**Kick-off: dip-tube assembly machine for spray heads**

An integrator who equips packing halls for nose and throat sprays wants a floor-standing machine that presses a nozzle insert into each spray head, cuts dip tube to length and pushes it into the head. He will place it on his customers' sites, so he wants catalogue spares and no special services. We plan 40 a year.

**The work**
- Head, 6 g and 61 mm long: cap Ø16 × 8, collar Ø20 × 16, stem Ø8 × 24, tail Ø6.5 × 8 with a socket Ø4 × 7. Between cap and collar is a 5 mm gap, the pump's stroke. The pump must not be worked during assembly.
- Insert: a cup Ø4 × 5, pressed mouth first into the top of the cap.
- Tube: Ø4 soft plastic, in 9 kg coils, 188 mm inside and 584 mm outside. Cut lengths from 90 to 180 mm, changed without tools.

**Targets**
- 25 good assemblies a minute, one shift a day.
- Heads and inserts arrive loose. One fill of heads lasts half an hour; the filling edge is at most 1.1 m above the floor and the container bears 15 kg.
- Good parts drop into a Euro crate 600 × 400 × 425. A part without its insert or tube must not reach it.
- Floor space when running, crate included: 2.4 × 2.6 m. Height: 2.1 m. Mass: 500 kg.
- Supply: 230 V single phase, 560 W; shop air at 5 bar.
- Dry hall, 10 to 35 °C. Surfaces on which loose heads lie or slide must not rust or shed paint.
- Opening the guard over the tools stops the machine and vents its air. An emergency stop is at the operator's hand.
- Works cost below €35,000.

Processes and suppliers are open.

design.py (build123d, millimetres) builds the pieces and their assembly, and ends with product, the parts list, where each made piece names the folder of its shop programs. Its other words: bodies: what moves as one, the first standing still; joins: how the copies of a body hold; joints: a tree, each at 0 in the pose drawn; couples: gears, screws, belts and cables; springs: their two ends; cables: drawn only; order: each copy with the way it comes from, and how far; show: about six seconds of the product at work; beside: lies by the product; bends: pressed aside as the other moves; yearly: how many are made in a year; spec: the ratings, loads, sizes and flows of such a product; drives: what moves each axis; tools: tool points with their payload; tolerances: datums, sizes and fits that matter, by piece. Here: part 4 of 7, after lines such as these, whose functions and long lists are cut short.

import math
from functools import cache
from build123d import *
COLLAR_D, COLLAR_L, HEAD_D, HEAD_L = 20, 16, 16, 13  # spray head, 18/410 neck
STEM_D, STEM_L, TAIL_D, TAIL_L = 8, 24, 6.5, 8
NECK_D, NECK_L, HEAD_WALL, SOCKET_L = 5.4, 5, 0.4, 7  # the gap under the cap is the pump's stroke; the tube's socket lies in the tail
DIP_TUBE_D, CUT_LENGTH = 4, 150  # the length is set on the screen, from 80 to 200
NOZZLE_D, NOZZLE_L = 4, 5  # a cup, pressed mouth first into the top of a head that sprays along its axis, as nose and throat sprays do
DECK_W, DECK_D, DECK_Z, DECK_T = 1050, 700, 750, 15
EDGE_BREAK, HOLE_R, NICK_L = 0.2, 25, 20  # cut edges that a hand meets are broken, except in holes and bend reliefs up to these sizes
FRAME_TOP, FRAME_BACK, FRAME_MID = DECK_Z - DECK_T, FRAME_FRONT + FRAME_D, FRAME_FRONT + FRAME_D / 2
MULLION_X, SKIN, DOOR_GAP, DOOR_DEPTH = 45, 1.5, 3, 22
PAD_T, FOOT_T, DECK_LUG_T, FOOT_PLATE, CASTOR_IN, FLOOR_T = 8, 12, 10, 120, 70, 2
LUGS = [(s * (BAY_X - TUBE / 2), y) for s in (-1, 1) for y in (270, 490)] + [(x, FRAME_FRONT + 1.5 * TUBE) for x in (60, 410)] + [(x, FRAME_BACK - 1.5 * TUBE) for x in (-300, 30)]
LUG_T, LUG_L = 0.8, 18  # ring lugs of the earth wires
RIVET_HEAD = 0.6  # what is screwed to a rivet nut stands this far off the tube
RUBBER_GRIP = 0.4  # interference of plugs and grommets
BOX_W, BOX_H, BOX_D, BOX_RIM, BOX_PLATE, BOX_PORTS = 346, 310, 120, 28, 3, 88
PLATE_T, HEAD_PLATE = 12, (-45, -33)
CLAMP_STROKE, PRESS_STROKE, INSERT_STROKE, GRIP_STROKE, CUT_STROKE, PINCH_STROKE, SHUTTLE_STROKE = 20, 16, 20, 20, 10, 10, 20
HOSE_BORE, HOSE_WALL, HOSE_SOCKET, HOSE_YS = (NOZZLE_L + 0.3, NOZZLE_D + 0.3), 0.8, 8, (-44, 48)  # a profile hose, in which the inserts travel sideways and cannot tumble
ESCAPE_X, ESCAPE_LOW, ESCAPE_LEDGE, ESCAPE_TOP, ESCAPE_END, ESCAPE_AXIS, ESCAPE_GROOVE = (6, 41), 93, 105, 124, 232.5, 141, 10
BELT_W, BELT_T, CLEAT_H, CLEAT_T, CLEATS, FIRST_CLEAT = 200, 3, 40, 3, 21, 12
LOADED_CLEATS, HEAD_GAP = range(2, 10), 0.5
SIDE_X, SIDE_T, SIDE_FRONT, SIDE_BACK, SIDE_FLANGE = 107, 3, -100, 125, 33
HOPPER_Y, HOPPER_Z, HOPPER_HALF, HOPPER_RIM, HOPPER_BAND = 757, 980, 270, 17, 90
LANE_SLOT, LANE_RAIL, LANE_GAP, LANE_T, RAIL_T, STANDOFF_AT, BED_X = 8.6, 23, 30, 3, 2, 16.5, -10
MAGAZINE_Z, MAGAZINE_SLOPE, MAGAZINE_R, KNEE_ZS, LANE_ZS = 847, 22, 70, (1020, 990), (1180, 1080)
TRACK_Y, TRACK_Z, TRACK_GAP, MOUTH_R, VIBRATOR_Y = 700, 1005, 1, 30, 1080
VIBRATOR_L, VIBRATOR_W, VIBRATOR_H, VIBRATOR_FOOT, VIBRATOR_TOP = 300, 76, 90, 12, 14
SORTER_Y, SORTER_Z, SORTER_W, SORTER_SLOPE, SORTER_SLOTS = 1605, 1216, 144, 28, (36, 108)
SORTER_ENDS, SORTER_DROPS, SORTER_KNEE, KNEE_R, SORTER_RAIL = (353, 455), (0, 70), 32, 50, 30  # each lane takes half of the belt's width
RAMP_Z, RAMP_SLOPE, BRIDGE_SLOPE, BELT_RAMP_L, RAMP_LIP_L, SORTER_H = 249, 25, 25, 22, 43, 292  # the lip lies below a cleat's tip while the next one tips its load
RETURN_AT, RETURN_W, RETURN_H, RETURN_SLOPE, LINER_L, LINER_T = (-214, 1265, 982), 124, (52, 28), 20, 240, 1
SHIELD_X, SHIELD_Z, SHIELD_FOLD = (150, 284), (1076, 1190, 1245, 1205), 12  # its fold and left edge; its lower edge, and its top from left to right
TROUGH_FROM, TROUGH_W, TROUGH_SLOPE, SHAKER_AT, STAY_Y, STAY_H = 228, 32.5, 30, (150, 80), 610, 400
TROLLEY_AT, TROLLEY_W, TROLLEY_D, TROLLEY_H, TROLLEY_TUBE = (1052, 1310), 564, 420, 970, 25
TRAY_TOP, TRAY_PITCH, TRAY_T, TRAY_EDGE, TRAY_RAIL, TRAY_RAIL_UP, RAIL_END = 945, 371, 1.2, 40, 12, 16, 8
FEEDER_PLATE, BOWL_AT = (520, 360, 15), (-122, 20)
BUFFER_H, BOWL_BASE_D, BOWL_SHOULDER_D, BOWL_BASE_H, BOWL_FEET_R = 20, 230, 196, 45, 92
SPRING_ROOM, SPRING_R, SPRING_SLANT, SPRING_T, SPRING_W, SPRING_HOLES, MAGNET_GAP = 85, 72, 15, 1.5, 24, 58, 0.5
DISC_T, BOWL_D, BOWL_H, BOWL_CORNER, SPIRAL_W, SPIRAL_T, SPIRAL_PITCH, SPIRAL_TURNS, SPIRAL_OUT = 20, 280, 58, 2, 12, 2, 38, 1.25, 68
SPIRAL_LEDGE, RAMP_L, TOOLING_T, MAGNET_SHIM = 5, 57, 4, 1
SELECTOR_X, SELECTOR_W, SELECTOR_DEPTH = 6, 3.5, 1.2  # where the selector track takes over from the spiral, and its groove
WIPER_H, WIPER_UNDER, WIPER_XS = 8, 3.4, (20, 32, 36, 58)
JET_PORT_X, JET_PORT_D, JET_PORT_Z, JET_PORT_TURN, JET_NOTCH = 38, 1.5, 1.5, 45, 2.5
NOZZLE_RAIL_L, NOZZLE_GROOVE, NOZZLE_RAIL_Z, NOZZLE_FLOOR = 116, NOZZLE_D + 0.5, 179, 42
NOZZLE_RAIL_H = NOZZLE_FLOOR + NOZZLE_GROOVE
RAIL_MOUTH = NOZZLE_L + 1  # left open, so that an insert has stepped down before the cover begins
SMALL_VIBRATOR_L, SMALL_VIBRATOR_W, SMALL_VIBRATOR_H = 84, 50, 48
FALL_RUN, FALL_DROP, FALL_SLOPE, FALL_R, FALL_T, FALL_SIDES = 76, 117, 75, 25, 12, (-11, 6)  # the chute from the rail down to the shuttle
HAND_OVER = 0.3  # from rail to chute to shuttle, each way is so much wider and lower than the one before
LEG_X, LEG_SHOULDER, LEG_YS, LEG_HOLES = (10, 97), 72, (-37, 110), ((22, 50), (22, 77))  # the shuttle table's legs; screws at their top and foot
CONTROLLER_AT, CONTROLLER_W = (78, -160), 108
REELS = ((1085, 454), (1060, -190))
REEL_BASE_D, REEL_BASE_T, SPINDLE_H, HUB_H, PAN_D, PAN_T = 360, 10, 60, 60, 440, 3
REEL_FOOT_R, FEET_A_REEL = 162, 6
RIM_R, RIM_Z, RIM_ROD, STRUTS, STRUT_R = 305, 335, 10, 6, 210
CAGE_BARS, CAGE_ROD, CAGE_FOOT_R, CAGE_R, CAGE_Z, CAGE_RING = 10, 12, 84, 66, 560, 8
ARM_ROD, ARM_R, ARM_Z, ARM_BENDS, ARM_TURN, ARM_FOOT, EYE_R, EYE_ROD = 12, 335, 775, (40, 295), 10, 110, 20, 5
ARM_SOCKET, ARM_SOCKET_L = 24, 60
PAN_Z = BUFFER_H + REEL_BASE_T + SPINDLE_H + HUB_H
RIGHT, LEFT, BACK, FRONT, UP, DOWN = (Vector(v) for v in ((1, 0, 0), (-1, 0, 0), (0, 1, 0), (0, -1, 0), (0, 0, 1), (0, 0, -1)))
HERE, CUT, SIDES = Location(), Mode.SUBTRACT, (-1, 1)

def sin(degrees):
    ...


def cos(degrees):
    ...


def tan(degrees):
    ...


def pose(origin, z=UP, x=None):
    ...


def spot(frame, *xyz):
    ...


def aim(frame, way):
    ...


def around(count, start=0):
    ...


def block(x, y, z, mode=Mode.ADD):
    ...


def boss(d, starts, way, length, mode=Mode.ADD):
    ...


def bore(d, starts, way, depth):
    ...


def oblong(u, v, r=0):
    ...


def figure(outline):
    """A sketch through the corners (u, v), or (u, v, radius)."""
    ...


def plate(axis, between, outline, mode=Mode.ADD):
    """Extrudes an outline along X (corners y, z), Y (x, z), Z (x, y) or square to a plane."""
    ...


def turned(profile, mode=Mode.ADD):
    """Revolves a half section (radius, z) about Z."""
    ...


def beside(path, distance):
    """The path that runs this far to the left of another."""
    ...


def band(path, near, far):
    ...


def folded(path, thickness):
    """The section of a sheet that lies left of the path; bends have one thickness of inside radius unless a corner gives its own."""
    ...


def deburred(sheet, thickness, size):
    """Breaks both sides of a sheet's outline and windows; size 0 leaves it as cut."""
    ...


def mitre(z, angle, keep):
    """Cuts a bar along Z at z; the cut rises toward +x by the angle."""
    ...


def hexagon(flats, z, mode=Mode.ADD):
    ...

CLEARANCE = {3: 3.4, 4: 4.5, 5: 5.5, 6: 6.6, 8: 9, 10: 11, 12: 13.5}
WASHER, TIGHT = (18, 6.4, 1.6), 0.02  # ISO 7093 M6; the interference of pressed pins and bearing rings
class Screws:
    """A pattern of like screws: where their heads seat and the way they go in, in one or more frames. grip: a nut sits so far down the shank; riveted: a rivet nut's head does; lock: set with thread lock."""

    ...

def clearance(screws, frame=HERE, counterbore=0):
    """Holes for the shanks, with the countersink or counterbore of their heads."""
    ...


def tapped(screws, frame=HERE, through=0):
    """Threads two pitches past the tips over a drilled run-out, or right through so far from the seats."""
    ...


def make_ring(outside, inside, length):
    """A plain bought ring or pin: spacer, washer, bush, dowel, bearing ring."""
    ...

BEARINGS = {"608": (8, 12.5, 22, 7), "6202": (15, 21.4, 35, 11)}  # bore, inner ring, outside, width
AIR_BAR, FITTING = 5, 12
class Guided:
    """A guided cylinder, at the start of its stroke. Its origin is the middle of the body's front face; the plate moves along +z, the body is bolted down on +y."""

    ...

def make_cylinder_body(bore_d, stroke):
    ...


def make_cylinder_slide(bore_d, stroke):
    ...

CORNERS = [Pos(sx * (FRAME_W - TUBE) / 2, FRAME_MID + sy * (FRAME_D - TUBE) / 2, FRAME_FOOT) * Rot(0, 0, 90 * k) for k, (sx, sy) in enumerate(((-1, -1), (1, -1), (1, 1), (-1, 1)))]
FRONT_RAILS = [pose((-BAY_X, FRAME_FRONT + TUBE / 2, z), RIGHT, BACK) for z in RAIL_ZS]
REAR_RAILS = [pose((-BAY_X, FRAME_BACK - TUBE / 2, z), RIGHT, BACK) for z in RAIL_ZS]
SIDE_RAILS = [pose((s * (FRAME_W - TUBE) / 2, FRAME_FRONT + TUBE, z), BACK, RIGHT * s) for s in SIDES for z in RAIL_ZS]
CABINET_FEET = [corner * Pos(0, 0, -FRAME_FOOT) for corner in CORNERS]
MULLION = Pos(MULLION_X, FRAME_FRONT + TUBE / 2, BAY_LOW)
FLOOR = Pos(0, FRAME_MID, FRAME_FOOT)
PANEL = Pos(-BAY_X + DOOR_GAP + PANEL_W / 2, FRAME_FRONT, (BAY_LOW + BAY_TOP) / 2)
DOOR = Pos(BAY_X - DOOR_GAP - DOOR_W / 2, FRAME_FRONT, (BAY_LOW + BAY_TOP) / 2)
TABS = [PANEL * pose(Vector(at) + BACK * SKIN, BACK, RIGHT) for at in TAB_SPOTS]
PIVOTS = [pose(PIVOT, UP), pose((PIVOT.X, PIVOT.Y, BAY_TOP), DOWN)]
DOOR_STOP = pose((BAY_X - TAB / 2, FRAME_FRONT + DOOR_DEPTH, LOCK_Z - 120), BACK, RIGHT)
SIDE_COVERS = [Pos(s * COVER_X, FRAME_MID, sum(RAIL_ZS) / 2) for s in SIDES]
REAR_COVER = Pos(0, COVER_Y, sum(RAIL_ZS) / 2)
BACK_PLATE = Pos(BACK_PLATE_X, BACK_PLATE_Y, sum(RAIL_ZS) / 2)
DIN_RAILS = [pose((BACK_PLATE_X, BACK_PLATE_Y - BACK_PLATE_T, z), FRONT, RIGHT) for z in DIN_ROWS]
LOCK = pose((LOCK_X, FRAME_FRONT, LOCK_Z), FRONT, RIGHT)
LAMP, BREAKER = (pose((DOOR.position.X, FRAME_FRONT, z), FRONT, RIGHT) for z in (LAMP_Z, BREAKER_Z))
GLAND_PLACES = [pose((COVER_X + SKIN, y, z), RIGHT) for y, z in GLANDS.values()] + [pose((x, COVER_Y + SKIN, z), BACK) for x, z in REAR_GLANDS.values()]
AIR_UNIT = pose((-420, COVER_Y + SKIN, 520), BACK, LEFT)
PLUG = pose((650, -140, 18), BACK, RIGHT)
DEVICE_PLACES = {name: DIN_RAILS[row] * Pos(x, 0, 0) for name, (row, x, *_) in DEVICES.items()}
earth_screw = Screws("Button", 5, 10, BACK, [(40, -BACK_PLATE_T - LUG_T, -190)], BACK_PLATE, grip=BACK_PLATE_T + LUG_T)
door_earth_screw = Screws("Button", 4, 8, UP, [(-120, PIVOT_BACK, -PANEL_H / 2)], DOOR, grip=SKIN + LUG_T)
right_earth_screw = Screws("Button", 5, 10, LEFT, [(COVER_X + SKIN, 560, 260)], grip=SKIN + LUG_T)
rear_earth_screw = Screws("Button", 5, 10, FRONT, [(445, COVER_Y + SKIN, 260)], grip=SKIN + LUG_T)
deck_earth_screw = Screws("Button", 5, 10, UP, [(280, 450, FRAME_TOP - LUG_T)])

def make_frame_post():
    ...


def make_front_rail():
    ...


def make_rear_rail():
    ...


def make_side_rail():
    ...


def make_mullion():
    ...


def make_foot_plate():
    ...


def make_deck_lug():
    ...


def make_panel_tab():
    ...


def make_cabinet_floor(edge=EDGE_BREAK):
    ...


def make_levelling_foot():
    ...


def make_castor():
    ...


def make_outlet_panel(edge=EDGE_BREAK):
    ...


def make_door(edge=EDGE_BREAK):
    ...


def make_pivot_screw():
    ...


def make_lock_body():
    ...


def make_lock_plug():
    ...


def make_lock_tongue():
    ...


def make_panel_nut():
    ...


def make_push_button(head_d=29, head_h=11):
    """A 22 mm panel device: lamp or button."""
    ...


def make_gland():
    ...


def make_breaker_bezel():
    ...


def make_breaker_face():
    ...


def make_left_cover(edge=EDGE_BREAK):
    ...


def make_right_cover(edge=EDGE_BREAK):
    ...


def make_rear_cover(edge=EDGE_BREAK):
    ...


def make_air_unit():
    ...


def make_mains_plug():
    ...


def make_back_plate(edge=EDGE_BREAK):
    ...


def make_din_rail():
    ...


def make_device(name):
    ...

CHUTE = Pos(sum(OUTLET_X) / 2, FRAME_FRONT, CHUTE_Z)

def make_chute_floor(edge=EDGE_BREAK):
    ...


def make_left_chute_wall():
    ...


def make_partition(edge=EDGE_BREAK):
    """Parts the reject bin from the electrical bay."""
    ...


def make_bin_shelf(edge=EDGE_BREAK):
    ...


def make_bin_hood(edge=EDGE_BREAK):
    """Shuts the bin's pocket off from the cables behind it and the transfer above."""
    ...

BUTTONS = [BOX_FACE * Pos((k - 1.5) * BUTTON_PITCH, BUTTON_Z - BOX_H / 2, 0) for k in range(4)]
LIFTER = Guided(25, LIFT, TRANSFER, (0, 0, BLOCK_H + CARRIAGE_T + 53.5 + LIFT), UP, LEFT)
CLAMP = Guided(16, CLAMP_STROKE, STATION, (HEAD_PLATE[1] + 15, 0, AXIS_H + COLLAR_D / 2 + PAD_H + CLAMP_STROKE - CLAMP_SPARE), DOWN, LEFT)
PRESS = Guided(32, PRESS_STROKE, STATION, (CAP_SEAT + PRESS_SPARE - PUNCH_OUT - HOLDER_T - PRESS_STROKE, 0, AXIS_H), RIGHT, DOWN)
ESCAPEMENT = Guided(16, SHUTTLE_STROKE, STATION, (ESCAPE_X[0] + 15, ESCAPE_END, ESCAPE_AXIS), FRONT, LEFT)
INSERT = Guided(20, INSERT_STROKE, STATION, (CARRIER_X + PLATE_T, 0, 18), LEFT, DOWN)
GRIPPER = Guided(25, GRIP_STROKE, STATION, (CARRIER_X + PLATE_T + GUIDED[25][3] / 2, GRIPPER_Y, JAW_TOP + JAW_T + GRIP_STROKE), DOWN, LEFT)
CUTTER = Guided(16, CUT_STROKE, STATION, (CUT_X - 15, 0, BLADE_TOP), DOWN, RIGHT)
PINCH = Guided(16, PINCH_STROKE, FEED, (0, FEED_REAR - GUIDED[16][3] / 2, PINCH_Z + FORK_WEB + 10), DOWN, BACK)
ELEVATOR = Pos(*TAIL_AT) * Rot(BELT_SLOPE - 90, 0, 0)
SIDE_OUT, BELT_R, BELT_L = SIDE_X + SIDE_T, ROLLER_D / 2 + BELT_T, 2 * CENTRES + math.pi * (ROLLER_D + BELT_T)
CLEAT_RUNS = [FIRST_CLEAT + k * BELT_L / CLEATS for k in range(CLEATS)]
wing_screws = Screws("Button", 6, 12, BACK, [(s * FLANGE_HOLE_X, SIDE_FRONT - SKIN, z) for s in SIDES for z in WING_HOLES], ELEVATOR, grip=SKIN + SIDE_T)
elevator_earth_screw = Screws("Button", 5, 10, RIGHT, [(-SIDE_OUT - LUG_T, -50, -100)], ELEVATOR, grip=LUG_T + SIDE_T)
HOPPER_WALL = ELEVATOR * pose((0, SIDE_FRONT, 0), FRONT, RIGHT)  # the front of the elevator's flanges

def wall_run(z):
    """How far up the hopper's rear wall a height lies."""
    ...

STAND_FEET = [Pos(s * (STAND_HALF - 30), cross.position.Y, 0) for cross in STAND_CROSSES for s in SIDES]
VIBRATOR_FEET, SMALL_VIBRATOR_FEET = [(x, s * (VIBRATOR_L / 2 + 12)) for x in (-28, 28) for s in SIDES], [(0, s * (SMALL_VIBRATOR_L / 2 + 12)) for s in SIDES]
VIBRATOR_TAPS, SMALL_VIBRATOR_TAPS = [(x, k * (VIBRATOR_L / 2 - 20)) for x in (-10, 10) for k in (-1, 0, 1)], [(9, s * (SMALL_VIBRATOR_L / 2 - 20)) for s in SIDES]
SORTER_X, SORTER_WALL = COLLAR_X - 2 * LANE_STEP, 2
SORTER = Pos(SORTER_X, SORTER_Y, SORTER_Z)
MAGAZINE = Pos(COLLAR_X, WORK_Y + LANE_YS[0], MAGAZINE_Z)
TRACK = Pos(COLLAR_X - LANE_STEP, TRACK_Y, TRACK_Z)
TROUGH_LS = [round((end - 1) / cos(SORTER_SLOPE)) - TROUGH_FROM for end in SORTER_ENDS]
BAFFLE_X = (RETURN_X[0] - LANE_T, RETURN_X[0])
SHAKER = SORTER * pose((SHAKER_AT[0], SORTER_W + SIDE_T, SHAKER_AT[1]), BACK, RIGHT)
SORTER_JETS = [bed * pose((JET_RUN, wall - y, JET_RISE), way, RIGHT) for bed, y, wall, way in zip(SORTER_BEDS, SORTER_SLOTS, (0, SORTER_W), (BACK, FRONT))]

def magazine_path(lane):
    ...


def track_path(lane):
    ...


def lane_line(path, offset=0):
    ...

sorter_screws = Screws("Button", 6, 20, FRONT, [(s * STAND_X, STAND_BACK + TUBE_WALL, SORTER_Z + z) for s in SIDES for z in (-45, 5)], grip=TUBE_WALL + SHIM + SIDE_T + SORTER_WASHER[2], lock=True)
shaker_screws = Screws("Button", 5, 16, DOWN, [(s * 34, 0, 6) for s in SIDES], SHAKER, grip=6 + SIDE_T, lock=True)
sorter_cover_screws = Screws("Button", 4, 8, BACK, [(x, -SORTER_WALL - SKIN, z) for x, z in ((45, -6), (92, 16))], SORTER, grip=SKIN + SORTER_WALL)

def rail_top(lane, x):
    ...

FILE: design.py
def make_sorter_back(edge=EDGE_BREAK):
    with BuildPart() as wall:
        plate("Y", (SORTER_W, SORTER_W + SIDE_T), [(60, -70, 4), (510, -70, 4), (510, SORTER_H, 4), (430, SORTER_H), (60, 110, 4)])
        with sorter_screws.seen_from(SORTER):  # wide, to line the rails up with the track
            bore(CLEARANCE[10], [(0, 0, 0)], DOWN, sorter_screws.length)
        clearance(shaker_screws, SORTER)
        bore(CLEARANCE[8], [(SORTER.inverse() * SORTER_JETS[1]).position], BACK, SIDE_T)
    return deburred(wall.part, SIDE_T, edge)


@cache
def make_trough_strip(lane, edge=EDGE_BREAK):
    with BuildPart() as strip:
        block(TROUGH_LS[lane], (0, TROUGH_W), (-SKIN, 0))
    return deburred(strip.part, SKIN, edge)


def make_sorter_shaker():
    with BuildPart() as shaker:
        plate("Z", (0, 6), oblong(86, 20, 3))
        plate("Y", 20, [(-25, 6), (25, 6), (25, 50, 20), (-25, 50, 20)])
        boss(9, [(0, 0, 50)], UP, FITTING)
        clearance(shaker_screws, SHAKER)
    return shaker.part


@cache
def make_sorter_jet():
    """Its fan of air runs across a lane and 30 degrees down it: a hanging head is kept by its stem and helped on, any other is blown onto the return slide."""
    with BuildPart() as jet:
        hexagon(13, (0, 5))
        boss(8, [(0, 0, 0)], DOWN, 14)
        boss(6.5, [(0, 0, -14)], DOWN, 8)
        block(9, 0.8, (2, 5), CUT)
    return jet.part


def make_return_baffle(edge=EDGE_BREAK):
    """Stops what has rolled off, and carries the rails and knee covers."""
    low = [(y, RETURN_AT[2] - SORTER_Z + (SORTER_Y + y - RETURN_AT[1]) * tan(RETURN_SLOPE) + 15) for y in (0, SORTER_W)]
    top, rails, heads = rail_top(0, BAFFLE_X[0]) + 52, LANE_SLOT / 2 + SKIN, COLLAR_D / 2 + 3
    with BuildPart() as baffle:
        plate("X", BAFFLE_X, [*low, (SORTER_W, top - 15, 4), (SORTER_W / 2, top), (0, top, 4)])
        for lane, y in enumerate(SORTER_SLOTS):
            z = rail_top(lane, BAFFLE_X[0])
            plate("X", BAFFLE_X, [(y + s * u, z + v) for s in SIDES for u, v in ((rails, -39), (rails, -8), (heads, -2), (heads, 38))[::s]], CUT)
    return deburred(baffle.part, LANE_T, edge)


def make_sorter_end():
    end = SORTER_ENDS[1]
    with BuildPart() as wall:
        plate("X", (end, end + LANE_T), [(0, rail_top(1, end) - 40), (SORTER_W, rail_top(1, end) - 40), (SORTER_W, SORTER_H), (0, SORTER_H, 4)])
    return wall.part


def make_sorter_cover():
    with BuildPart() as flap:
        plate("Y", (-SORTER_WALL - SKIN, -SORTER_WALL), [(8, 38, 3), (36, -50, 3), (98, -16, 3), (110, 96, 3)])
        clearance(sorter_cover_screws, SORTER)
    return flap.part


def return_channel(half, floor, top, thickness, radius):
    return folded([(-half, top), (-half, floor, radius), (half, floor, radius), (half, top)], thickness)


def make_return_slide(edge=EDGE_BREAK):
    """Its walls are high at the mouth, and low where they pass under the sorter's rails."""
    length, (high, low) = (SORTER_Y + SORTER_W - RETURN_AT[1]) / cos(RETURN_SLOPE), RETURN_H
    with BuildPart() as slide:
        plate("Y", (0, length), return_channel(RETURN_W / 2, 0, high, SKIN, SKIN))
        plate("X", RETURN_W, [(LINER_L, high), (LINER_L + 90, low), (length, low), (length, high)], CUT)
    return deburred(slide.part, SKIN, edge)


def make_return_liner():
    with BuildPart() as liner:
        plate("Y", (0, LINER_L), return_channel(RETURN_W / 2 - SKIN, SKIN, RETURN_H[0], LINER_T, 2 * LINER_T))
    return liner.part


def make_return_shield(edge=EDGE_BREAK):
    """Shuts the slide in above its mouth, so that heads which the jets throw back cannot leap over the hopper."""
    (fold, rim), (under, left, peak, right), foot = SHIELD_X, map(wall_run, SHIELD_Z), wall_run(HOPPER_Z + 1)
    with BuildPart() as shield:
        plate("Y", (under, peak), folded([(-rim, (fold - rim) * tan(SHIELD_FOLD)), (-fold, 0), (-SIDE_X, 0)], SKIN))
        plate("Z", (0, SKIN), [(4 - fold, under), (4 - fold, foot, 2), (-SIDE_X, foot), (-SIDE_X, under)])
        plate("Z", (0, SKIN), [(8 - fold, peak), (-SIDE_X, right), (-SIDE_X, peak)], CUT)
        leaf, width = Plane(Pos(-fold, 0, 0) * Rot(0, -SHIELD_FOLD, 0)), (rim - fold) / cos(SHIELD_FOLD) + 1
        plate(leaf, 4 * SKIN, [(-8, peak), (-width, peak), (-width, left)], CUT)
        clearance(wing_screws, HOPPER_WALL)
    return deburred(shield.part, SKIN, edge)


@cache
def make_spray_head():
    """The collar's face lies on z = 0, the stem points to +z."""
    # Cap, collar and pump are drawn as one, and the stem solid for the steel spring and ball in it, by whose weight a head hangs stem down
    top, end, wall, seat = -COLLAR_L - HEAD_L, STEM_L + TAIL_L, HEAD_WALL, NOZZLE_D / 2
    cap, collar, neck, stem, tail, socket = (d / 2 for d in (HEAD_D, COLLAR_D, NECK_D, STEM_D, TAIL_D, DIP_TUBE_D))
    skirt = -COLLAR_L - NECK_L
    with BuildPart() as head:
        turned([(seat, top), (cap - 1.5, top), (cap, top + 1.5), (cap, skirt), (cap - wall, skirt), (cap - wall, top + 1.8), (cap - 1.8, top + wall), (neck, top + wall),
                (neck, -COLLAR_L), (collar, -COLLAR_L), (collar, 0), (collar - wall, 0), (collar - wall, wall - COLLAR_L), (stem, wall - COLLAR_L),
                (stem, STEM_L), (tail, STEM_L), (tail, end), (socket + 0.8, end), (socket, end - 1), (socket, end - SOCKET_L), (0, end - SOCKET_L),
                (0, 0), (stem - wall, 0), (stem - wall, 1 - COLLAR_L), (seat - 0.3, 1 - COLLAR_L), (seat - 0.3, top + NOZZLE_L), (seat, top + NOZZLE_L)])
    return head.part


def queue(frame, path, first, last, pitch):
    """Heads in a row along a lane, their collars on its bed."""
    line = lane_line(path, (STEM_D - LANE_SLOT) / 2)
    return [frame * pose(line.position_at(first + k * pitch, PositionMode.LENGTH), RIGHT) for k in range(int((line.length - first - last) / pitch) + 1)]


def cleat_load(row):
    """Heads on a cleat, in two ranks: each stands on its cap or lies on its collar's rim and its tail."""
    lying, places = 90 + math.degrees(math.atan2((COLLAR_D - TAIL_D) / 2, STEM_L + TAIL_L)), []
    for rank, leans in enumerate(((0, 14, -12, lying, 0, 10, -16, 6, -lying, 0, -8), (lying, -lying, -lying))):
        cleat, x = ELEVATOR * Pos(0, -BELT_R - COLLAR_D / 2 - rank * (COLLAR_D + HEAD_GAP), CLEAT_RUNS[row]), 2 - BELT_W / 2
        for k in range(9):
            lean = Rot(0, leans[(4 * row + k * (row % 2 + 1)) % len(leans)], 0)
            box = (lean * make_spray_head()).bounding_box()
            if x + box.size.X < BELT_W / 2:
                places.append(cleat * Pos(x - box.min.X, 0, -box.min.Z) * lean)
                x += box.size.X + HEAD_GAP
    return places


WAITING = ESCAPE_LEDGE + STEM_D / 2 + DECK_Z - MAGAZINE_Z
LOADS = ([queue(MAGAZINE, magazine_path(lane), WAITING, 10, COLLAR_D + 0.08) for lane in (0, 1)] + [queue(TRACK, track_path(lane), 12, 190, COLLAR_D + 1) for lane in (0, 1)]
         + [[place for row in LOADED_CLEATS for place in cleat_load(row)]])
COLOUR_RUN, HEAD_COLOURS = "ggggpggbbgggwgggbbwgggggbgpggwbbgggggbwggpbgg", {"g": "Gold", "b": "Blue", "p": "Pink", "w": "White"}
HEADS = {colour: [] for colour in HEAD_COLOURS.values()}


def coloured(place):
    """Gives a head the next colour of the run, and its name."""
    colour = HEAD_COLOURS[COLOUR_RUN[sum(map(len, HEADS.values())) % len(COLOUR_RUN)]]
    HEADS[colour].append(place)
    return f"{colour} spray head-{len(HEADS[colour])}"


*QUEUES, CLEAT_HEADS = [[coloured(place) for place in load] for load in LOADS]

# ---------------------------------------------------------------- trolley
TROLLEY = Pos(*TROLLEY_AT, 0)
TRAY_ZS = [TRAY_TOP - k * TRAY_PITCH for k in range(3)]
TROLLEY_POSTS = [TROLLEY * Pos(sx * TROLLEY_W / 2, sy * TROLLEY_D / 2, 0) * Rot(0, 0, 90 * k) for k, (sx, sy) in enumerate(((-1, -1), (1, -1), (1, 1), (-1, 1)))]
TROLLEY_LONG = [TROLLEY * pose((RAIL_END - TROLLEY_W / 2, s * TROLLEY_D / 2, z + TRAY_RAIL_UP), RIGHT) for s in SIDES for z in TRAY_ZS]
TROLLEY_SHORT = [TROLLEY * pose((s * TROLLEY_W / 2, RAIL_END - TROLLEY_D / 2, z + TRAY_RAIL_UP), BACK) for s in SIDES for z in TRAY_ZS]
TRAYS = [TROLLEY * Pos(0, 0, z) for z in TRAY_ZS]
TROLLEY_FOOT, TROLLEY_PLUG = 15, TROLLEY_TUBE - 3 + RUBBER_GRIP
FEEDER = TRAYS[0] * Pos(0, 0, FEEDER_PLATE[2])

feeder_plate_screws = Screws("Button", 6, 12, UP, [(sx * 230, sy * 160, -TRAY_T) for sx in SIDES for sy in SIDES], TRAYS[0])


@cache
def make_trolley_post():
    with BuildPart() as post:
        boss(TROLLEY_TUBE, [(0, 0, TROLLEY_FOOT)], UP, TROLLEY_H + 5 - TROLLEY_FOOT)
        bore(TROLLEY_TUBE - 3, [(0, 0, 0)], UP, 2 * TROLLEY_H)
        for way in (RIGHT, BACK):
            bore(TRAY_RAIL + 0.2, [(0, 0, z + TRAY_RAIL_UP) for z in TRAY_ZS], way, TROLLEY_TUBE)
    return post.part


@cache
def make_trolley_rail(length):
    with BuildPart() as rail:
        boss(TRAY_RAIL, [(0, 0, 0)], UP, length - 2 * RAIL_END)
        Hole(TRAY_RAIL / 2 - 1)
    return rail.part


@cache
def make_post_cap():
    r, top = TROLLEY_TUBE / 2, TROLLEY_H + 5
    with BuildPart() as cap:
        turned([(0, top - 6), (TROLLEY_PLUG / 2, top - 6), (TROLLEY_PLUG / 2, top), (r, top), (r, top + 4, 3), (0, top + 4)])
    return cap.part


@cache
def make_trolley_foot():
    with BuildPart() as foot:
        turned([(0, 0), (16, 0, 3), (16, TROLLEY_FOOT - 4), (12, TROLLEY_FOOT), (TROLLEY_PLUG / 2, TROLLEY_FOOT), (TROLLEY_PLUG / 2, TROLLEY_FOOT + 20), (0, TROLLEY_FOOT + 20)])
    return foot.part


def trolley_tray():
    """Lies on z = 0 with its flanges down."""
    block(TROLLEY_W - 4 * TRAY_T, TROLLEY_D - 4 * TRAY_T, (-TRAY_T, 0))
    for axis, size, length in (("Y", TROLLEY_W, TROLLEY_D), ("X", TROLLEY_D, TROLLEY_W)):
        plate(axis, length - TROLLEY_TUBE, folded([(size / 2, -TRAY_EDGE), (size / 2, 0), (-size / 2, 0), (-size / 2, -TRAY_EDGE)], TRAY_T))
    bore(TROLLEY_TUBE, [(sx * TROLLEY_W / 2, sy * TROLLEY_D / 2, 0) for sx in SIDES for sy in SIDES], DOWN, TRAY_T)


@cache
def make_tray(edge=EDGE_BREAK):
    with BuildPart() as sheet:
        trolley_tray()
    return deburred(sheet.part, TRAY_T, edge)


def make_top_tray(edge=EDGE_BREAK):
    with BuildPart() as sheet:
        trolley_tray()
        clearance(feeder_plate_screws, TRAYS[0])
    return deburred(sheet.part, TRAY_T, edge)


@cache
def make_tray_mat():
    with BuildPart() as mat:
        plate("Z", (0, 2), oblong(TROLLEY_W - 26, TROLLEY_D - 26, 6))
    return mat.part


# ---------------------------------------------------------------- bowl feeder
BOWL_DRIVE = FEEDER * Pos(*BOWL_AT, BUFFER_H)
BUFFERS = [BOWL_DRIVE * turn * Pos(BOWL_FEET_R, 0, 0) for turn in around(3, -15)]
FIRST_SPRING = -75
SPRING_PACKS = [BOWL_DRIVE * turn * Pos(SPRING_R, 0, BOWL_BASE_H + SPRING_ROOM / 2) for turn in around(3, FIRST_SPRING)]
SPRING_BLOCKS = [pack * Rot(turn, 0, 0) for turn in (0, 180) for pack in SPRING_PACKS]  # lower, then upper
LEAVES = [pack * Rot(SPRING_SLANT, 0, 0) for pack in SPRING_PACKS]
LEAF_ENDS = [place * Rot(SPRING_SLANT, 0, 0) * pose((0, SPRING_T / 2, -SPRING_HOLES / 2), BACK, RIGHT) for place in SPRING_BLOCKS]
SPRING_BLOCK_H, SPRING_BLOCK_HOLES, LEAF_CLAMP_T, ARMATURE_T = 24, (-20, -34), 3, 12
DISC = BOWL_DRIVE * Pos(0, 0, BOWL_BASE_H + SPRING_ROOM)
BOWL = DISC * Pos(0, 0, DISC_T)
SPIRAL_R, SPIRAL_Z = BOWL_D / 2 - SKIN - SPIRAL_W / 2 - 0.2, 4.5
SPIRAL_IN, SPIRAL_TOP = SPIRAL_R - SPIRAL_W / 2, SPIRAL_Z + SPIRAL_PITCH * SPIRAL_TURNS + SPIRAL_T / 2
EXIT_NOTCH = ((0, SPIRAL_OUT), (-BOWL_D / 2 - 4, 4 - SPIRAL_IN), 4, SPIRAL_TOP - TOOLING_T - 0.5)  # x, y, corner radius and floor
SELECTOR_Y = SPIRAL_IN + SPIRAL_LEDGE - NOZZLE_GROOVE / 2
NOZZLE_RAIL = FEEDER * Pos(BOWL_AT[0] + SPIRAL_OUT + 2, BOWL_AT[1] - SELECTOR_Y, NOZZLE_RAIL_Z)
WIPER = BOWL * Pos(0, 0, SPIRAL_TOP)
AIR_JET = WIPER * Pos(JET_PORT_X, -SPIRAL_IN - 9, WIPER_H)
SMALL_VIBRATOR = NOZZLE_RAIL * Pos(NOZZLE_RAIL_L - SMALL_VIBRATOR_L / 2 + 4, 0, -SMALL_VIBRATOR_H) * Rot(0, 0, 90)
VIBRATOR_PILLARS = [SMALL_VIBRATOR * Pos(x, y, SMALL_VIBRATOR_H - NOZZLE_RAIL_Z) for x, y in SMALL_VIBRATOR_FEET]
SHUTTLE_TABLE = NOZZLE_RAIL * Pos(NOZZLE_RAIL_L + FALL_RUN + 2 * TRACK_GAP, 0, NOZZLE_FLOOR - FALL_DROP)
SHUTTLE_W, SHUTTLE_L, TABLE_T, TABLE_W, TABLE_Z = 48, 44, 10, 60, NOZZLE_RAIL_Z + NOZZLE_FLOOR - FALL_DROP
SHUTTLE = Guided(12, SHUTTLE_STROKE, SHUTTLE_TABLE, (29, (SHUTTLE_STROKE + SHUTTLE_L) / 2, 13), FRONT, DOWN)
TABLE_LEGS = [SHUTTLE_TABLE * Pos(0, y, 0) for y in LEG_YS]
VIBRATOR_PILLAR_L = NOZZLE_RAIL_Z - SMALL_VIBRATOR_H
FALL_Y, FALL_Z = (-NOZZLE_GROOVE / 2, FALL_T - NOZZLE_GROOVE / 2), (FALL_DROP - HAND_OVER + NOZZLE_GROOVE / 2, HAND_OVER + NOZZLE_GROOVE / 2)
FALL_LEVEL = (FALL_RUN - (FALL_Z[0] - FALL_Z[1]) / tan(FALL_SLOPE)) / 2
FALL_PATH = [(-TRACK_GAP - FALL_RUN, FALL_Z[0]), (FALL_LEVEL - TRACK_GAP - FALL_RUN, FALL_Z[0], FALL_R), (-TRACK_GAP - FALL_LEVEL, FALL_Z[1], FALL_R), (-TRACK_GAP, FALL_Z[1])]
FALL_STRAIGHT = SHUTTLE_TABLE * Pos(FALL_PATH[1][0], FALL_Y[0], FALL_Z[0]) * Rot(0, FALL_SLOPE, 0)  # x runs down it
CONTROLLER = FEEDER * Pos(*CONTROLLER_AT, 0)
POCKET_L, VENTURI_D, VENTURI_L = NOZZLE_L - 0.4, 10, 36
VENTURIS = [SHUTTLE_TABLE * Pos(POCKET_L - NOZZLE_L / 2, s * SHUTTLE_STROKE, -TABLE_T) for s in SIDES]

buffer_screws = Screws("Countersunk", 6, 20, UP, [(0, 0, -BUFFER_H - FEEDER_PLATE[2])], BUFFERS, lock=True)
lower_block_screws = Screws("Cap", 6, 55, UP, [(0, y, -SPRING_ROOM / 2 - BOWL_BASE_H) for y in SPRING_BLOCK_HOLES], SPRING_BLOCKS[:3], lock=True)
upper_block_screws = Screws("Countersunk", 6, 30, UP, [(0, y, -SPRING_ROOM / 2 - DISC_T) for y in SPRING_BLOCK_HOLES], SPRING_BLOCKS[3:], lock=True)
leaf_screws = Screws("Cap", 6, 16, DOWN, [(0, 0, LEAF_CLAMP_T)], LEAF_ENDS, lock=True)
magnet_screws = Screws("Cap", 6, 16, DOWN, [(s * 36, 0, BOWL_BASE_H + MAGNET_SHIM + 6) for s in SIDES], BOWL_DRIVE, lock=True)
armature_screws = Screws("Countersunk", 6, 25, UP, [(s * 20, 0, -ARMATURE_T) for s in SIDES], DISC, lock=True)
centre_bolt = Screws("Cap", 10, 20, DOWN, [(0, 0, SKIN + 3)], BOWL, lock=True)
SKIRT_HOLES, SKIRT_GAP, SKIRT_T, SKIRT_Z = (-30, 105, 240), 44, 1, (30.5, BOWL_BASE_H + SPRING_ROOM - 4)
drive_cover_screws = Screws("Button", 4, 8, LEFT, [(BOWL_SHOULDER_D / 2 + SKIRT_T, 0, BOWL_BASE_H - 7)], [BOWL_DRIVE * Rot(0, 0, a) for a in SKIRT_HOLES], lock=True)
pillar_foot_screws = Screws("Countersunk", 6, 25, UP, [(0, 0, -FEEDER_PLATE[2])], VIBRATOR_PILLARS, lock=True)
leg_foot_screws = Screws("Countersunk", 6, 25, UP, [(x, 0, -TABLE_Z - FEEDER_PLATE[2]) for x in LEG_HOLES[1]], TABLE_LEGS, lock=True)
fall_foot_screws = Screws("Countersunk", 6, 25, UP, [(x, sum(FALL_Y) / 2, -TABLE_Z - FEEDER_PLATE[2]) for x in (-25, -8)], SHUTTLE_TABLE, lock=True)
fall_cover_screws = Screws("Cap", 3, 12, BACK, [(x, -SKIN, -6.5) for x in (22, 60, 98)], FALL_STRAIGHT)
small_vibrator_screws = Screws("Cap", 6, 20, DOWN, [(x, y, VIBRATOR_FOOT) for x, y in SMALL_VIBRATOR_FEET], SMALL_VIBRATOR, lock=True)
nozzle_rail_screws = Screws("Cap", 5, 60, DOWN, [(x, y, SMALL_VIBRATOR_H + NOZZLE_RAIL_H + SKIN) for x, y in SMALL_VIBRATOR_TAPS], SMALL_VIBRATOR, lock=True)
table_screws = Screws("Countersunk", 6, 20, DOWN, [(x, 0, 0) for x in LEG_HOLES[0]], TABLE_LEGS)
shuttle_screws, shuttle_slide_screws = SHUTTLE.body_screws(35), SHUTTLE.tool_screws(50, SHUTTLE_L)
venturi_screws = Screws("Set", 4, 5, RIGHT, [(-VENTURI_D / 2 - 5, 0, TABLE_T / 2)], VENTURIS, lock=True)
controller_screws = Screws("Cap", 5, 12, DOWN, [(s * (CONTROLLER_W / 2 + 8), 0, 2) for s in SIDES], CONTROLLER)
feeder_earth_screw = Screws("Button", 5, 10, DOWN, [(-90, 20, LUG_T)], CONTROLLER)
bowl_earth_screw = Screws("Button", 5, 10, LEFT, [(BOWL_BASE_D / 2 + LUG_T, 0, 13)], BOWL_DRIVE * Rot(0, 0, -45))
EARTH_LUGS = [pose(spot(screws.places[0], 0, 0, -drop), aim(screws.places[0], UP) * side, way)
              for screws, drop, side, way in ((door_earth_screw, SKIN, -1, RIGHT), (earth_screw, LUG_T, 1, UP), (feeder_earth_screw, LUG_T, 1, BACK), (bowl_earth_screw, LUG_T, 1, UP),
                                              (elevator_earth_screw, LUG_T, 1, aim(ELEVATOR, DOWN)), (right_earth_screw, SKIN, -1, DOWN), (rear_earth_screw, SKIN, -1, DOWN), (deck_earth_screw, LUG_T, 1, BACK))]


def make_feeder_plate(edge=EDGE_BREAK):
    with BuildPart() as slab:
        plate("Z", (-FEEDER_PLATE[2], 0), oblong(*FEEDER_PLATE[:2], 8))
        for screws in (buffer_screws, pillar_foot_screws, leg_foot_screws, fall_foot_screws):
            clearance(screws, FEEDER)
        for screws in (feeder_plate_screws, controller_screws, feeder_earth_screw):
            tapped(screws, FEEDER, through=20)
    return deburred(slab.part, FEEDER_PLATE[2], edge)


@cache
def make_buffer():
    with BuildPart() as buffer:
        boss(30, [(0, 0, 0)], DOWN, BUFFER_H)
        boss(6, [(0, 0, 0)], UP, 10)
        bore(6, [(0, 0, -BUFFER_H)], UP, 7)
    return buffer.part


def bowl_base_outline():
    return [(BOWL_BASE_D / 2, 0), (BOWL_BASE_D / 2, 26), (BOWL_BASE_D / 2 - 4, 30), (BOWL_SHOULDER_D / 2, 30), (BOWL_SHOULDER_D / 2, BOWL_BASE_H)]


def make_bowl_base():
    with BuildPart() as base:
        turned([(0, 0), *bowl_base_outline(), (0, BOWL_BASE_H)])
        for d, depth in ((6, 12), (5, 14)):
            bore(d, [(BOWL_DRIVE.inverse() * buffer).position for buffer in BUFFERS], UP, depth)
        clearance(lower_block_screws, BOWL_DRIVE)
        tapped(magnet_screws, BOWL_DRIVE)
        tapped(drive_cover_screws, BOWL_DRIVE)
        tapped(bowl_earth_screw, BOWL_DRIVE)
    return base.part


@cache
def make_spring_block():
    """Drawn about the middle of its leaf."""
    low, top = -SPRING_ROOM / 2, SPRING_BLOCK_H - SPRING_ROOM / 2
    face = [(-z * tan(SPRING_SLANT) - SPRING_T / 2 / cos(SPRING_SLANT), z) for z in (low, top)]
    with BuildPart() as seat:
        plate("X", SPRING_W, [(-42, low), *face, (-42, top)])
        tapped(lower_block_screws, SPRING_BLOCKS[0], through=80)
        tapped(leaf_screws, SPRING_BLOCKS[0])
    return seat.part


@cache
def make_leaf_spring():
    with BuildPart() as leaf:
        plate("Y", SPRING_T, oblong(SPRING_W, SPRING_HOLES + 20, 2))
        bore(CLEARANCE[6], [(0, -SPRING_T, s * SPRING_HOLES / 2) for s in SIDES], BACK, 2 * SPRING_T)
    return leaf.part


@cache
def make_leaf_clamp():
    with BuildPart() as clamp:
        plate("Z", (0, LEAF_CLAMP_T), oblong(SPRING_W, (-9, 15), 2))  # its long end bears on the base or the disc
        Hole(CLEARANCE[6] / 2)
    return clamp.part


def make_bowl_magnet():
    foot, top = BOWL_BASE_H + MAGNET_SHIM, BOWL_BASE_H + SPRING_ROOM - ARMATURE_T - MAGNET_GAP
    with BuildPart() as magnet:
        block(86, 30, (foot, foot + 6))
        block(56, 26, (foot + 6, top))  # core
        plate("Z", (BOWL_BASE_H + 22, top - 6), oblong(42, 50, 8))  # coil
        clearance(magnet_screws, BOWL_DRIVE)
    return magnet.part


def make_armature():
    with BuildPart() as armature:
        block(60, 30, (-ARMATURE_T, 0))
        clearance(armature_screws, DISC)
    return armature.part


def disc_outline():
    return [(BOWL_SHOULDER_D / 2, 0), (BOWL_BASE_D / 2 + 5, DISC_T - 3), (BOWL_BASE_D / 2 + 5, DISC_T)]


def make_top_disc():
    with BuildPart() as disc:
        turned([(0, 0), *disc_outline(), (0, DISC_T)])
        clearance(upper_block_screws, DISC)
        tapped(armature_screws, DISC, through=40)
        tapped(centre_bolt, DISC, through=30)
    return disc.part


def make_drive_cover():
    r = BOWL_SHOULDER_D / 2
    with BuildPart() as skirt:  # rolled; the gap lies in front of one spring
        revolve(Rot(0, 0, FIRST_SPRING + SKIRT_GAP / 2) * (Plane.XZ * figure(oblong((r, r + SKIRT_T), SKIRT_Z))), Axis.Z, 360 - SKIRT_GAP)
        clearance(drive_cover_screws, BOWL_DRIVE)
    return skirt.part


def make_bowl():
    with BuildPart() as bowl:
        turned(folded([(CLEARANCE[10] / 2, 0), (BOWL_D / 2, 0, BOWL_CORNER), (BOWL_D / 2, BOWL_H)], SKIN))
        plate("Z", (EXIT_NOTCH[3], BOWL_H), oblong(*EXIT_NOTCH[:3]), CUT)
    return bowl.part


def make_spiral_track():
    with BuildPart() as spiral:
        with BuildLine() as path:
            coil = Helix(SPIRAL_PITCH, SPIRAL_PITCH * SPIRAL_TURNS, SPIRAL_R)
        with BuildSketch(Plane(coil @ 0, RIGHT, coil % 0)):
            Rectangle(SPIRAL_W, SPIRAL_T)
        sweep(path=path.line, is_frenet=True)
        extrude(spiral.faces().filter_by(GeomType.PLANE).sort_by(Axis.Z)[-1], amount=SELECTOR_X, dir=LEFT)
    return spiral.part


def make_spiral_ramp():
    """Leads the inserts from the bowl's floor onto the track; x runs across it, y down it."""
    with BuildPart() as ramp:
        boss(BOWL_D - 2 * (SKIN + BOWL_CORNER), [(0, 0, 0)], UP, TOOLING_T)
        Hole(SPIRAL_IN)
        block((-BOWL_D / 2, 0), (0.1, RAMP_L - 6), (0, TOOLING_T), Mode.INTERSECT)
        split(bisect_by=Plane((0, RAMP_L, 0), z_dir=(0, TOOLING_T, RAMP_L)), keep=Keep.BOTTOM)
    return ramp.part


def make_selector_track():
    """The straight run-out, butt-welded to the spiral; its groove holds an insert that lies lengthwise against the bowl's sideways shake."""
    run = (SELECTOR_X + 0.1, SPIRAL_OUT)
    with BuildPart() as track:
        block(run, (-SPIRAL_IN - SPIRAL_W, -SPIRAL_IN), (-TOOLING_T, 0))
        block(run, (-SELECTOR_Y - SELECTOR_W / 2, -SELECTOR_Y + SELECTOR_W / 2), (-SELECTOR_DEPTH, 0), CUT)
    return track.part


def make_spiral_wiper():
    """Crowds the inserts onto the groove, where those that lie lengthwise sink in; its first eave sweeps off the others, and the second keeps them down after the jet."""
    back, ledge, edge, (narrow, eave, end, roof) = -BOWL_D / 2, -SPIRAL_IN - SPIRAL_LEDGE, -SPIRAL_IN, WIPER_XS
    lip = JET_PORT_X + JET_NOTCH
    notch = [(lip + 4 * JET_NOTCH, ledge), (lip + JET_NOTCH * tan(JET_PORT_TURN), ledge - JET_NOTCH, 2), (lip, ledge)]  # one flank is square to the port
    with BuildPart() as wiper:
        plate("Z", (0, WIPER_H), [(0, back), (SPIRAL_OUT, back), (SPIRAL_OUT, ledge), *notch, (narrow, ledge), (0, back + 1)])
        plate("Z", (WIPER_UNDER, WIPER_H), [(narrow, back), (narrow, ledge), (eave, edge), (end, edge), (end + 5, ledge, 6.5), (roof - 7, ledge, 6.5), (roof, edge), (SPIRAL_OUT, edge), (SPIRAL_OUT, back)])
        with Locations(WIPER.inverse() * AIR_JET):
            bore(5, [(0, 0, 0)], DOWN, WIPER_H)
        port = spot(WIPER.inverse() * AIR_JET, 0, 0, JET_PORT_Z - WIPER_H)  # the track shuts the thread's lower end
        bore(JET_PORT_D, [port], Vector(cos(JET_PORT_TURN), sin(JET_PORT_TURN)), 10)
    return wiper.part


def make_air_jet():
    """Blows through the wiper's port, along the groove and inward: it catches the mouth of an insert that travels base first and throws it back, and glances off the base of the others."""
    with BuildPart() as jet:
        boss(5, [(0, 0, 0)], DOWN, 5)
        hexagon(9, (0, 18))
        boss(8, [(0, 0, 18)], UP, 8)
    return jet.part


@cache
def make_pillar(length):
    with BuildPart() as pillar:
        boss(20, [(0, 0, 0)], UP, length)
        for d, depth in ((6, 13), (5, 15)):
            bore(d, [(0, 0, 0), (0, 0, length - depth)], UP, depth)
    return pillar.part


def nozzle_rail_outline(start=0):
    return [(start, -4.5), (NOZZLE_RAIL_L, -4.5), (NOZZLE_RAIL_L, 16, 3), (46, 16, 10), (24, 4.5, 10), (start, 4.5)]


def make_nozzle_rail():
    with BuildPart() as rail:
        plate("Z", (0, NOZZLE_RAIL_H), nozzle_rail_outline())
        plate("Z", (NOZZLE_FLOOR, NOZZLE_RAIL_H), [(x, s * width / 2) for s in SIDES for x, width in ((0, NOZZLE_GROOVE), (NOZZLE_RAIL_L, NOZZLE_GROOVE - HAND_OVER))[::-s]], CUT)
        clearance(nozzle_rail_screws, NOZZLE_RAIL)
    return rail.part


def make_rail_cover():
    """Keeps the inserts from riding up on each other."""
    with BuildPart() as strip:
        plate("Z", (NOZZLE_RAIL_H, NOZZLE_RAIL_H + SKIN), nozzle_rail_outline(RAIL_MOUTH))
        clearance(nozzle_rail_screws, NOZZLE_RAIL)
    return strip.part


def make_nozzle_chute():
    """The inserts run down it end to end, and the weight of the queue pushes the first into the shuttle."""
    under, over = (beside(FALL_PATH, side) for side in FALL_SIDES)
    (x, z), heel, half = FALL_PATH[0], under[2][:2], NOZZLE_GROOVE / 2
    with BuildPart() as chute:
        plate("Y", FALL_Y, [*under[:2], (*heel, 10), (heel[0], -TABLE_Z), (-TRACK_GAP, -TABLE_Z), *over[::-1]])
        plate("Y", NOZZLE_GROOVE, band(FALL_PATH, -half, half), CUT)
        plate("Y", NOZZLE_GROOVE, [(x, z - half - 0.8), (x + 3, z - half), (x + 3, z + half), (x, z + half + 0.8)], CUT)  # lead-in
        tapped(fall_cover_screws, SHUTTLE_TABLE, through=SKIN + FALL_T)
        tapped(fall_foot_screws, SHUTTLE_TABLE)
    return chute.part


def make_chute_cover():
    with BuildPart() as strip:
        plate("Y", (FALL_Y[0] - SKIN, FALL_Y[0]), band(FALL_PATH, *FALL_SIDES))
        clearance(fall_cover_screws, SHUTTLE_TABLE)
    return strip.part


@cache
def make_table_leg():
    left, right = LEG_X
    with BuildPart() as leg:
        plate("Y", PLATE_T, [(left, -TABLE_Z), (right, -TABLE_Z), (right, LEG_SHOULDER - TABLE_Z, 10), (TABLE_W, -TABLE_T), (left, -TABLE_T)])
        tapped(table_screws, TABLE_LEGS[0])
        tapped(leg_foot_screws, TABLE_LEGS[0])
    return leg.part


def make_shuttle_table():
    with BuildPart() as table:
        plate("Z", (-TABLE_T, 0), [(-7.5, -46, 3), (TABLE_W, -46, 3), (TABLE_W, 122, 3), (-7.5, 122, 3), (-7.5, 12), (0, 12, 2.5), (0, -8, 2.5), (-7.5, -8)])
        bore(VENTURI_D + 0.1, [(SHUTTLE_TABLE.inverse() * place).position for place in VENTURIS], UP, TABLE_T)
        tapped(venturi_screws, SHUTTLE_TABLE, through=VENTURI_D)
        clearance(table_screws, SHUTTLE_TABLE)
        tapped(shuttle_screws, SHUTTLE_TABLE, through=40)
    return table.part


@cache
def make_venturi():
    with BuildPart() as jet:
        turned([(0, TABLE_T), (VENTURI_D / 2, TABLE_T), (VENTURI_D / 2, 0), (7, 0), (7, -VENTURI_L), (0, -VENTURI_L)])
        boss(9, [(0, 0, -16)], RIGHT, 19)
        block(*HOSE_BORE, (-VENTURI_L, TABLE_T), CUT)
    return jet.part


def make_shuttle_block():
    """Two pockets: one fills at the chute while the other empties into its hose."""
    with BuildPart() as slide:
        block((0, SHUTTLE_W), ((SHUTTLE_STROKE - SHUTTLE_L) / 2, (SHUTTLE_STROKE + SHUTTLE_L) / 2), (0.3, 24))
        for y in (0, SHUTTLE_STROKE):
            plate("X", (0, POCKET_L), oblong([y + s * (NOZZLE_GROOVE + HAND_OVER) / 2 for s in SIDES], (-3, NOZZLE_GROOVE + HAND_OVER), NOZZLE_D / 2), CUT)
        clearance(shuttle_slide_screws, SHUTTLE_TABLE)
    return slide.part


def make_controller_case():
    with BuildPart() as case:
        block(CONTROLLER_W + 30, 36, (0, 2))
        block(CONTROLLER_W, (-16, 18), (2, 112))
        clearance(controller_screws, CONTROLLER)
    return case.part


def make_controller_front():
    with BuildPart() as front:
        block(CONTROLLER_W, (-19, -16), (2, 80))
        boss(22, [(-25, -19, 45)], FRONT, 14)
        block((25, 45), (-25, -19), (32, 58))
    return front.part


# ---------------------------------------------------------------- tube reels
REEL_PLACES = [Pos(x, y, 0) for x, y in REELS]
SPINDLE_Z, HUB_Z, PAN_TOP = BUFFER_H + REEL_BASE_T, PAN_Z - HUB_H, PAN_Z + PAN_T
# The tube is lifted off its coil to the eye above, so the feed does not have to turn a reel: it turns for loading and to let out twist
REEL_FEET = [reel * turn * Pos(REEL_FOOT_R, 0, BUFFER_H) for reel in REEL_PLACES for turn in around(FEET_A_REEL, 90)]
(SPINDLE_D, _, HUB_BORE, REEL_BEARING_W), UPPER_BEARING = BEARINGS["6202"], HUB_H - 20
SPINDLE_TOP = HUB_Z + UPPER_BEARING + REEL_BEARING_W
REEL_BEARINGS = [reel * Pos(0, 0, HUB_Z + z) for reel in REEL_PLACES for z in (0, UPPER_BEARING)]
CAGE_RISE, STRUT_RISE = CAGE_Z - CAGE_RING / 2 - PAN_TOP, RIM_Z - RIM_ROD / 2 - PAN_TOP

CAGE_LEAN, STRUT_LEAN = math.degrees(math.atan2(CAGE_R - CAGE_FOOT_R, CAGE_RISE)), math.degrees(math.atan2(RIM_R - STRUT_R, STRUT_RISE))
CAGE_PLACES = [reel * turn * Pos(CAGE_FOOT_R, 0, PAN_TOP) * Rot(0, CAGE_LEAN, 0) for reel in REEL_PLACES for turn in around(CAGE_BARS, 9)]
STRUT_PLACES = [reel * turn * Pos(STRUT_R, 0, PAN_TOP) * Rot(0, STRUT_LEAN, 0) for reel in REEL_PLACES for turn in around(STRUTS, 50)]
ARM_SOCKETS = [reel * Rot(0, 0, ARM_TURN) * Pos(ARM_FOOT, 0, SPINDLE_Z + ARM_SOCKET / 2) for reel in REEL_PLACES]

arm_screws = Screws("Set", 6, 6, BACK, [(x, -ARM_SOCKET / 2, 0) for x in (12, ARM_SOCKET_L - 12)], ARM_SOCKETS)
spindle_screws = Screws("Cap", 8, 25, UP, [(0, 0, BUFFER_H)], REEL_PLACES)
retaining_screws = Screws("Button", 6, 12, DOWN, [(0, 0, SPINDLE_TOP + 1.6)], REEL_PLACES, lock=True)
pan_screws = Screws("Button", 5, 10, DOWN, [(36 * cos(a), 36 * sin(a), PAN_TOP) for a in (0, 90, 180, 270)], REEL_PLACES, lock=True)


@cache
def make_reel_base(edge=EDGE_BREAK):
    with BuildPart() as base:
        boss(REEL_BASE_D, [(0, 0, BUFFER_H)], UP, REEL_BASE_T)
        bore(6, [(REEL_PLACES[0].inverse() * foot).position for foot in REEL_FEET[:FEET_A_REEL]], UP, REEL_BASE_T)
        clearance(spindle_screws, REEL_PLACES[0])
    return deburred(base.part, REEL_BASE_T, edge)


def spindle_outline():
    top, r = SPINDLE_TOP, (SPINDLE_D + TIGHT / 2) / 2
    return [(15, SPINDLE_Z), (15, HUB_Z - 4), (10, HUB_Z - 4), (10, HUB_Z), (r, HUB_Z), (r, top - 0.6), (r - 0.6, top)]


@cache
def make_reel_spindle():
    with BuildPart() as spindle:
        turned([(0, SPINDLE_Z), *spindle_outline(), (0, SPINDLE_TOP)])
        tapped(spindle_screws, REEL_PLACES[0])
        tapped(retaining_screws, REEL_PLACES[0])
    return spindle.part


@cache
def make_drag_ring():
    """Its lip drags on the hub, so that a reel does not run on."""
    r = 15 - RUBBER_GRIP / 2
    with BuildPart() as ring:
        turned([(u, HUB_Z + z) for u, z in ((r, -12), (20, -12), (20, -7), (17, -6), (24, -0.6), (23, 0.4), (r, -5))])
    return ring.part


def hub_outlines():
    seat, lower, upper = (HUB_BORE - TIGHT) / 2, HUB_Z + REEL_BEARING_W, HUB_Z + UPPER_BEARING
    return ([(25, HUB_Z), (25, PAN_Z - 8), (44, PAN_Z - 8), (44, PAN_Z)],
            [(seat + 0.5, HUB_Z), (seat, HUB_Z + 0.5), (seat, lower), (15, lower), (15, upper), (seat, upper), (seat, PAN_Z - 0.5), (seat + 0.5, PAN_Z)])


@cache
def make_reel_hub():
    outside, inside = hub_outlines()
    with BuildPart() as hub:
        turned(outside + inside[::-1])
        tapped(pan_screws, REEL_PLACES[0], through=14)
    return hub.part


@cache
def make_reel_pan(edge=EDGE_BREAK):
    with BuildPart() as pan:
        boss(PAN_D, [(0, 0, PAN_Z)], UP, PAN_T)
        bore(HUB_BORE, [(0, 0, PAN_Z)], UP, PAN_T)
        clearance(pan_screws, REEL_PLACES[0])
    return deburred(pan.part, PAN_T, edge)


@cache
def make_leaning_rod(d, rise, lean):
    """Both ends are cut level as it stands."""
    with BuildPart() as rod:
        boss(d, [(0, 0, -d)], UP, rise / cos(lean) + 2 * d)
        mitre(0, lean, Keep.TOP)
        mitre(rise / cos(lean), lean, Keep.BOTTOM)
    return rod.part


@cache
def make_hoop(radius, d):
    with BuildPart() as hoop:
        Torus(radius, d / 2)
    return hoop.part


def arm_path():
    """Radius and z: from the reel's base, up outside the rim and over to the eye."""
    low = SPINDLE_Z + ARM_SOCKET / 2
    return [(ARM_FOOT, low), (ARM_R, low), (ARM_R, ARM_Z), (EYE_R + EYE_ROD / 2, ARM_Z)]


@cache
def make_arm_socket():
    """With its set screws slack, the arm swings aside and a coil goes over the cage."""
    with BuildPart() as socket:
        block((0, ARM_SOCKET_L), ARM_SOCKET, ARM_SOCKET)
        bore(ARM_ROD + 0.1, [(0, 0, 0)], RIGHT, ARM_SOCKET_L)
        tapped(arm_screws, ARM_SOCKETS[0], through=ARM_SOCKET / 2)
    return socket.part


@cache
def make_guide_arm():
    with BuildPart() as arm:
        with BuildLine(Plane.XZ) as path:
            FilletPolyline(*arm_path(), radius=ARM_BENDS)
        with BuildSketch(Plane((ARM_FOOT, 0, arm_path()[0][1]), z_dir=RIGHT)):
            Circle(ARM_ROD / 2)
        sweep(path=path.line)
    return arm.part


@cache
def make_tube_coil():
    with BuildPart() as coil:
        turned([(94, PAN_TOP), (200, PAN_TOP), (292, RIM_Z - 6, 20), (220, RIM_Z + 18, 60), (94, RIM_Z + 14, 10)])
    return coil.part


# ---------------------------------------------------------------- the machine
GUIDED_UNITS = {"Lift": LIFTER, "Clamp": CLAMP, "Press": PRESS, "Escapement": ESCAPEMENT, "Insert": INSERT, "Gripper": GRIPPER, "Cutter": CUTTER, "Pinch": PINCH, "Shuttle": SHUTTLE}


def cylinder_body(unit):
    return unit.at * make_cylinder_body(unit.bore, unit.stroke)


def cylinder_slide(unit):
    return unit.at * make_cylinder_slide(unit.bore, unit.stroke)


if __name__ == "__main__":
    assembly = Compound(children=[
        *[place * make_foot_plate() for place in CORNERS],  # Foot plate
        *[place * make_frame_post() for place in CORNERS],  # Frame post
        *[place * make_front_rail() for place in FRONT_RAILS],  # Front rail
        *[place * make_rear_rail() for place in REAR_RAILS],  # Rear rail
        *[place * make_side_rail() for place in SIDE_RAILS],  # Side rail
        MULLION * make_mullion(),  # Mullion-1
        FLOOR * make_cabinet_floor(),  # Cabinet floor-1
        make_partition(),  # Partition-1
        make_bin_shelf(),  # Bin shelf-1
        make_bin_hood(),  # Bin hood-1
        *[Pos(x, y, FRAME_TOP - DECK_LUG_T) * make_deck_lug() for x, y in LUGS],  # Deck lug
        *[place * make_panel_tab() for place in [*TABS, DOOR_STOP]],  # Panel tab
        *[place * make_levelling_foot() for place in CABINET_FEET + STAND_FEET],  # Levelling foot
        *[place * Pos(CASTOR_IN, CASTOR_IN, -FOOT_T) * make_castor() for place in CORNERS],  # Castor
        PANEL * make_outlet_panel(),  # Outlet panel-1
        DOOR * make_door(),  # Door-1
        *[place * Pos(0, 0, RIVET_HEAD) * make_pivot_screw() for place in PIVOTS],  # Pivot screw
        PIVOTS[0] * Pos(0, 0, RIVET_HEAD) * make_ring(12, 6.4, DOOR_GAP - RIVET_HEAD),  # Door washer-1
        LOCK * make_lock_body(),  # Lock body-1
        LOCK * make_lock_plug(),  # Lock plug-1
        LOCK * make_lock_tongue(),  # Lock tongue-1
        LAMP * make_push_button(),  # Supply lamp-1
        BREAKER * make_breaker_bezel(),  # Breaker case-1
        BREAKER * make_breaker_face(),  # Breaker face-1
        *[place * make_gland() for place in GLAND_PLACES],  # Gland
        *[place * Pos(0, 0, -SKIN) * make_panel_nut() for place in [LOCK, LAMP, *GLAND_PLACES]],  # Panel nut
        *[place * Pos(0, 0, -BOX_PLATE) * make_panel_nut() for place in BUTTONS],  # Panel nut
        SIDE_COVERS[0] * make_left_cover(),  # Left cover-1
        SIDE_COVERS[1] * make_right_cover(),  # Right cover-1
        REAR_COVER * make_rear_cover(),  # Rear cover-1
        AIR_UNIT * make_air_unit(),  # Air unit-1
        PLUG * make_mains_plug(),  # Mains plug-1
        BACK_PLATE * make_back_plate(),  # Back plate-1
        *[place * make_din_rail() for place in DIN_RAILS],  # DIN rail
        DEVICE_PLACES["Power supply"] * make_device("Power supply"),  # Power supply-1
        DEVICE_PLACES["PLC"] * make_device("PLC"),  # PLC-1
        DEVICE_PLACES["Safety relay"] * make_device("Safety relay"),  # Safety relay-1
        DEVICE_PLACES["Stepper driver"] * make_device("Stepper driver"),  # Stepper driver-1
        DEVICE_PLACES["Contactor"] * make_device("Contactor"),  # Contactor-1
        DEVICE_PLACES["Speed controller"] * make_device("Speed controller"),  # Speed controller-1
        DEVICE_PLACES["Track controller"] * make_device("Track controller"),  # Track controller-1
        DEVICE_PLACES["Terminal row"] * make_device("Terminal row"),  # Terminal row-1

        CHUTE * make_chute_floor(),  # Chute floor-1
        CHUTE * make_left_chute_wall(),  # Left chute wall-1
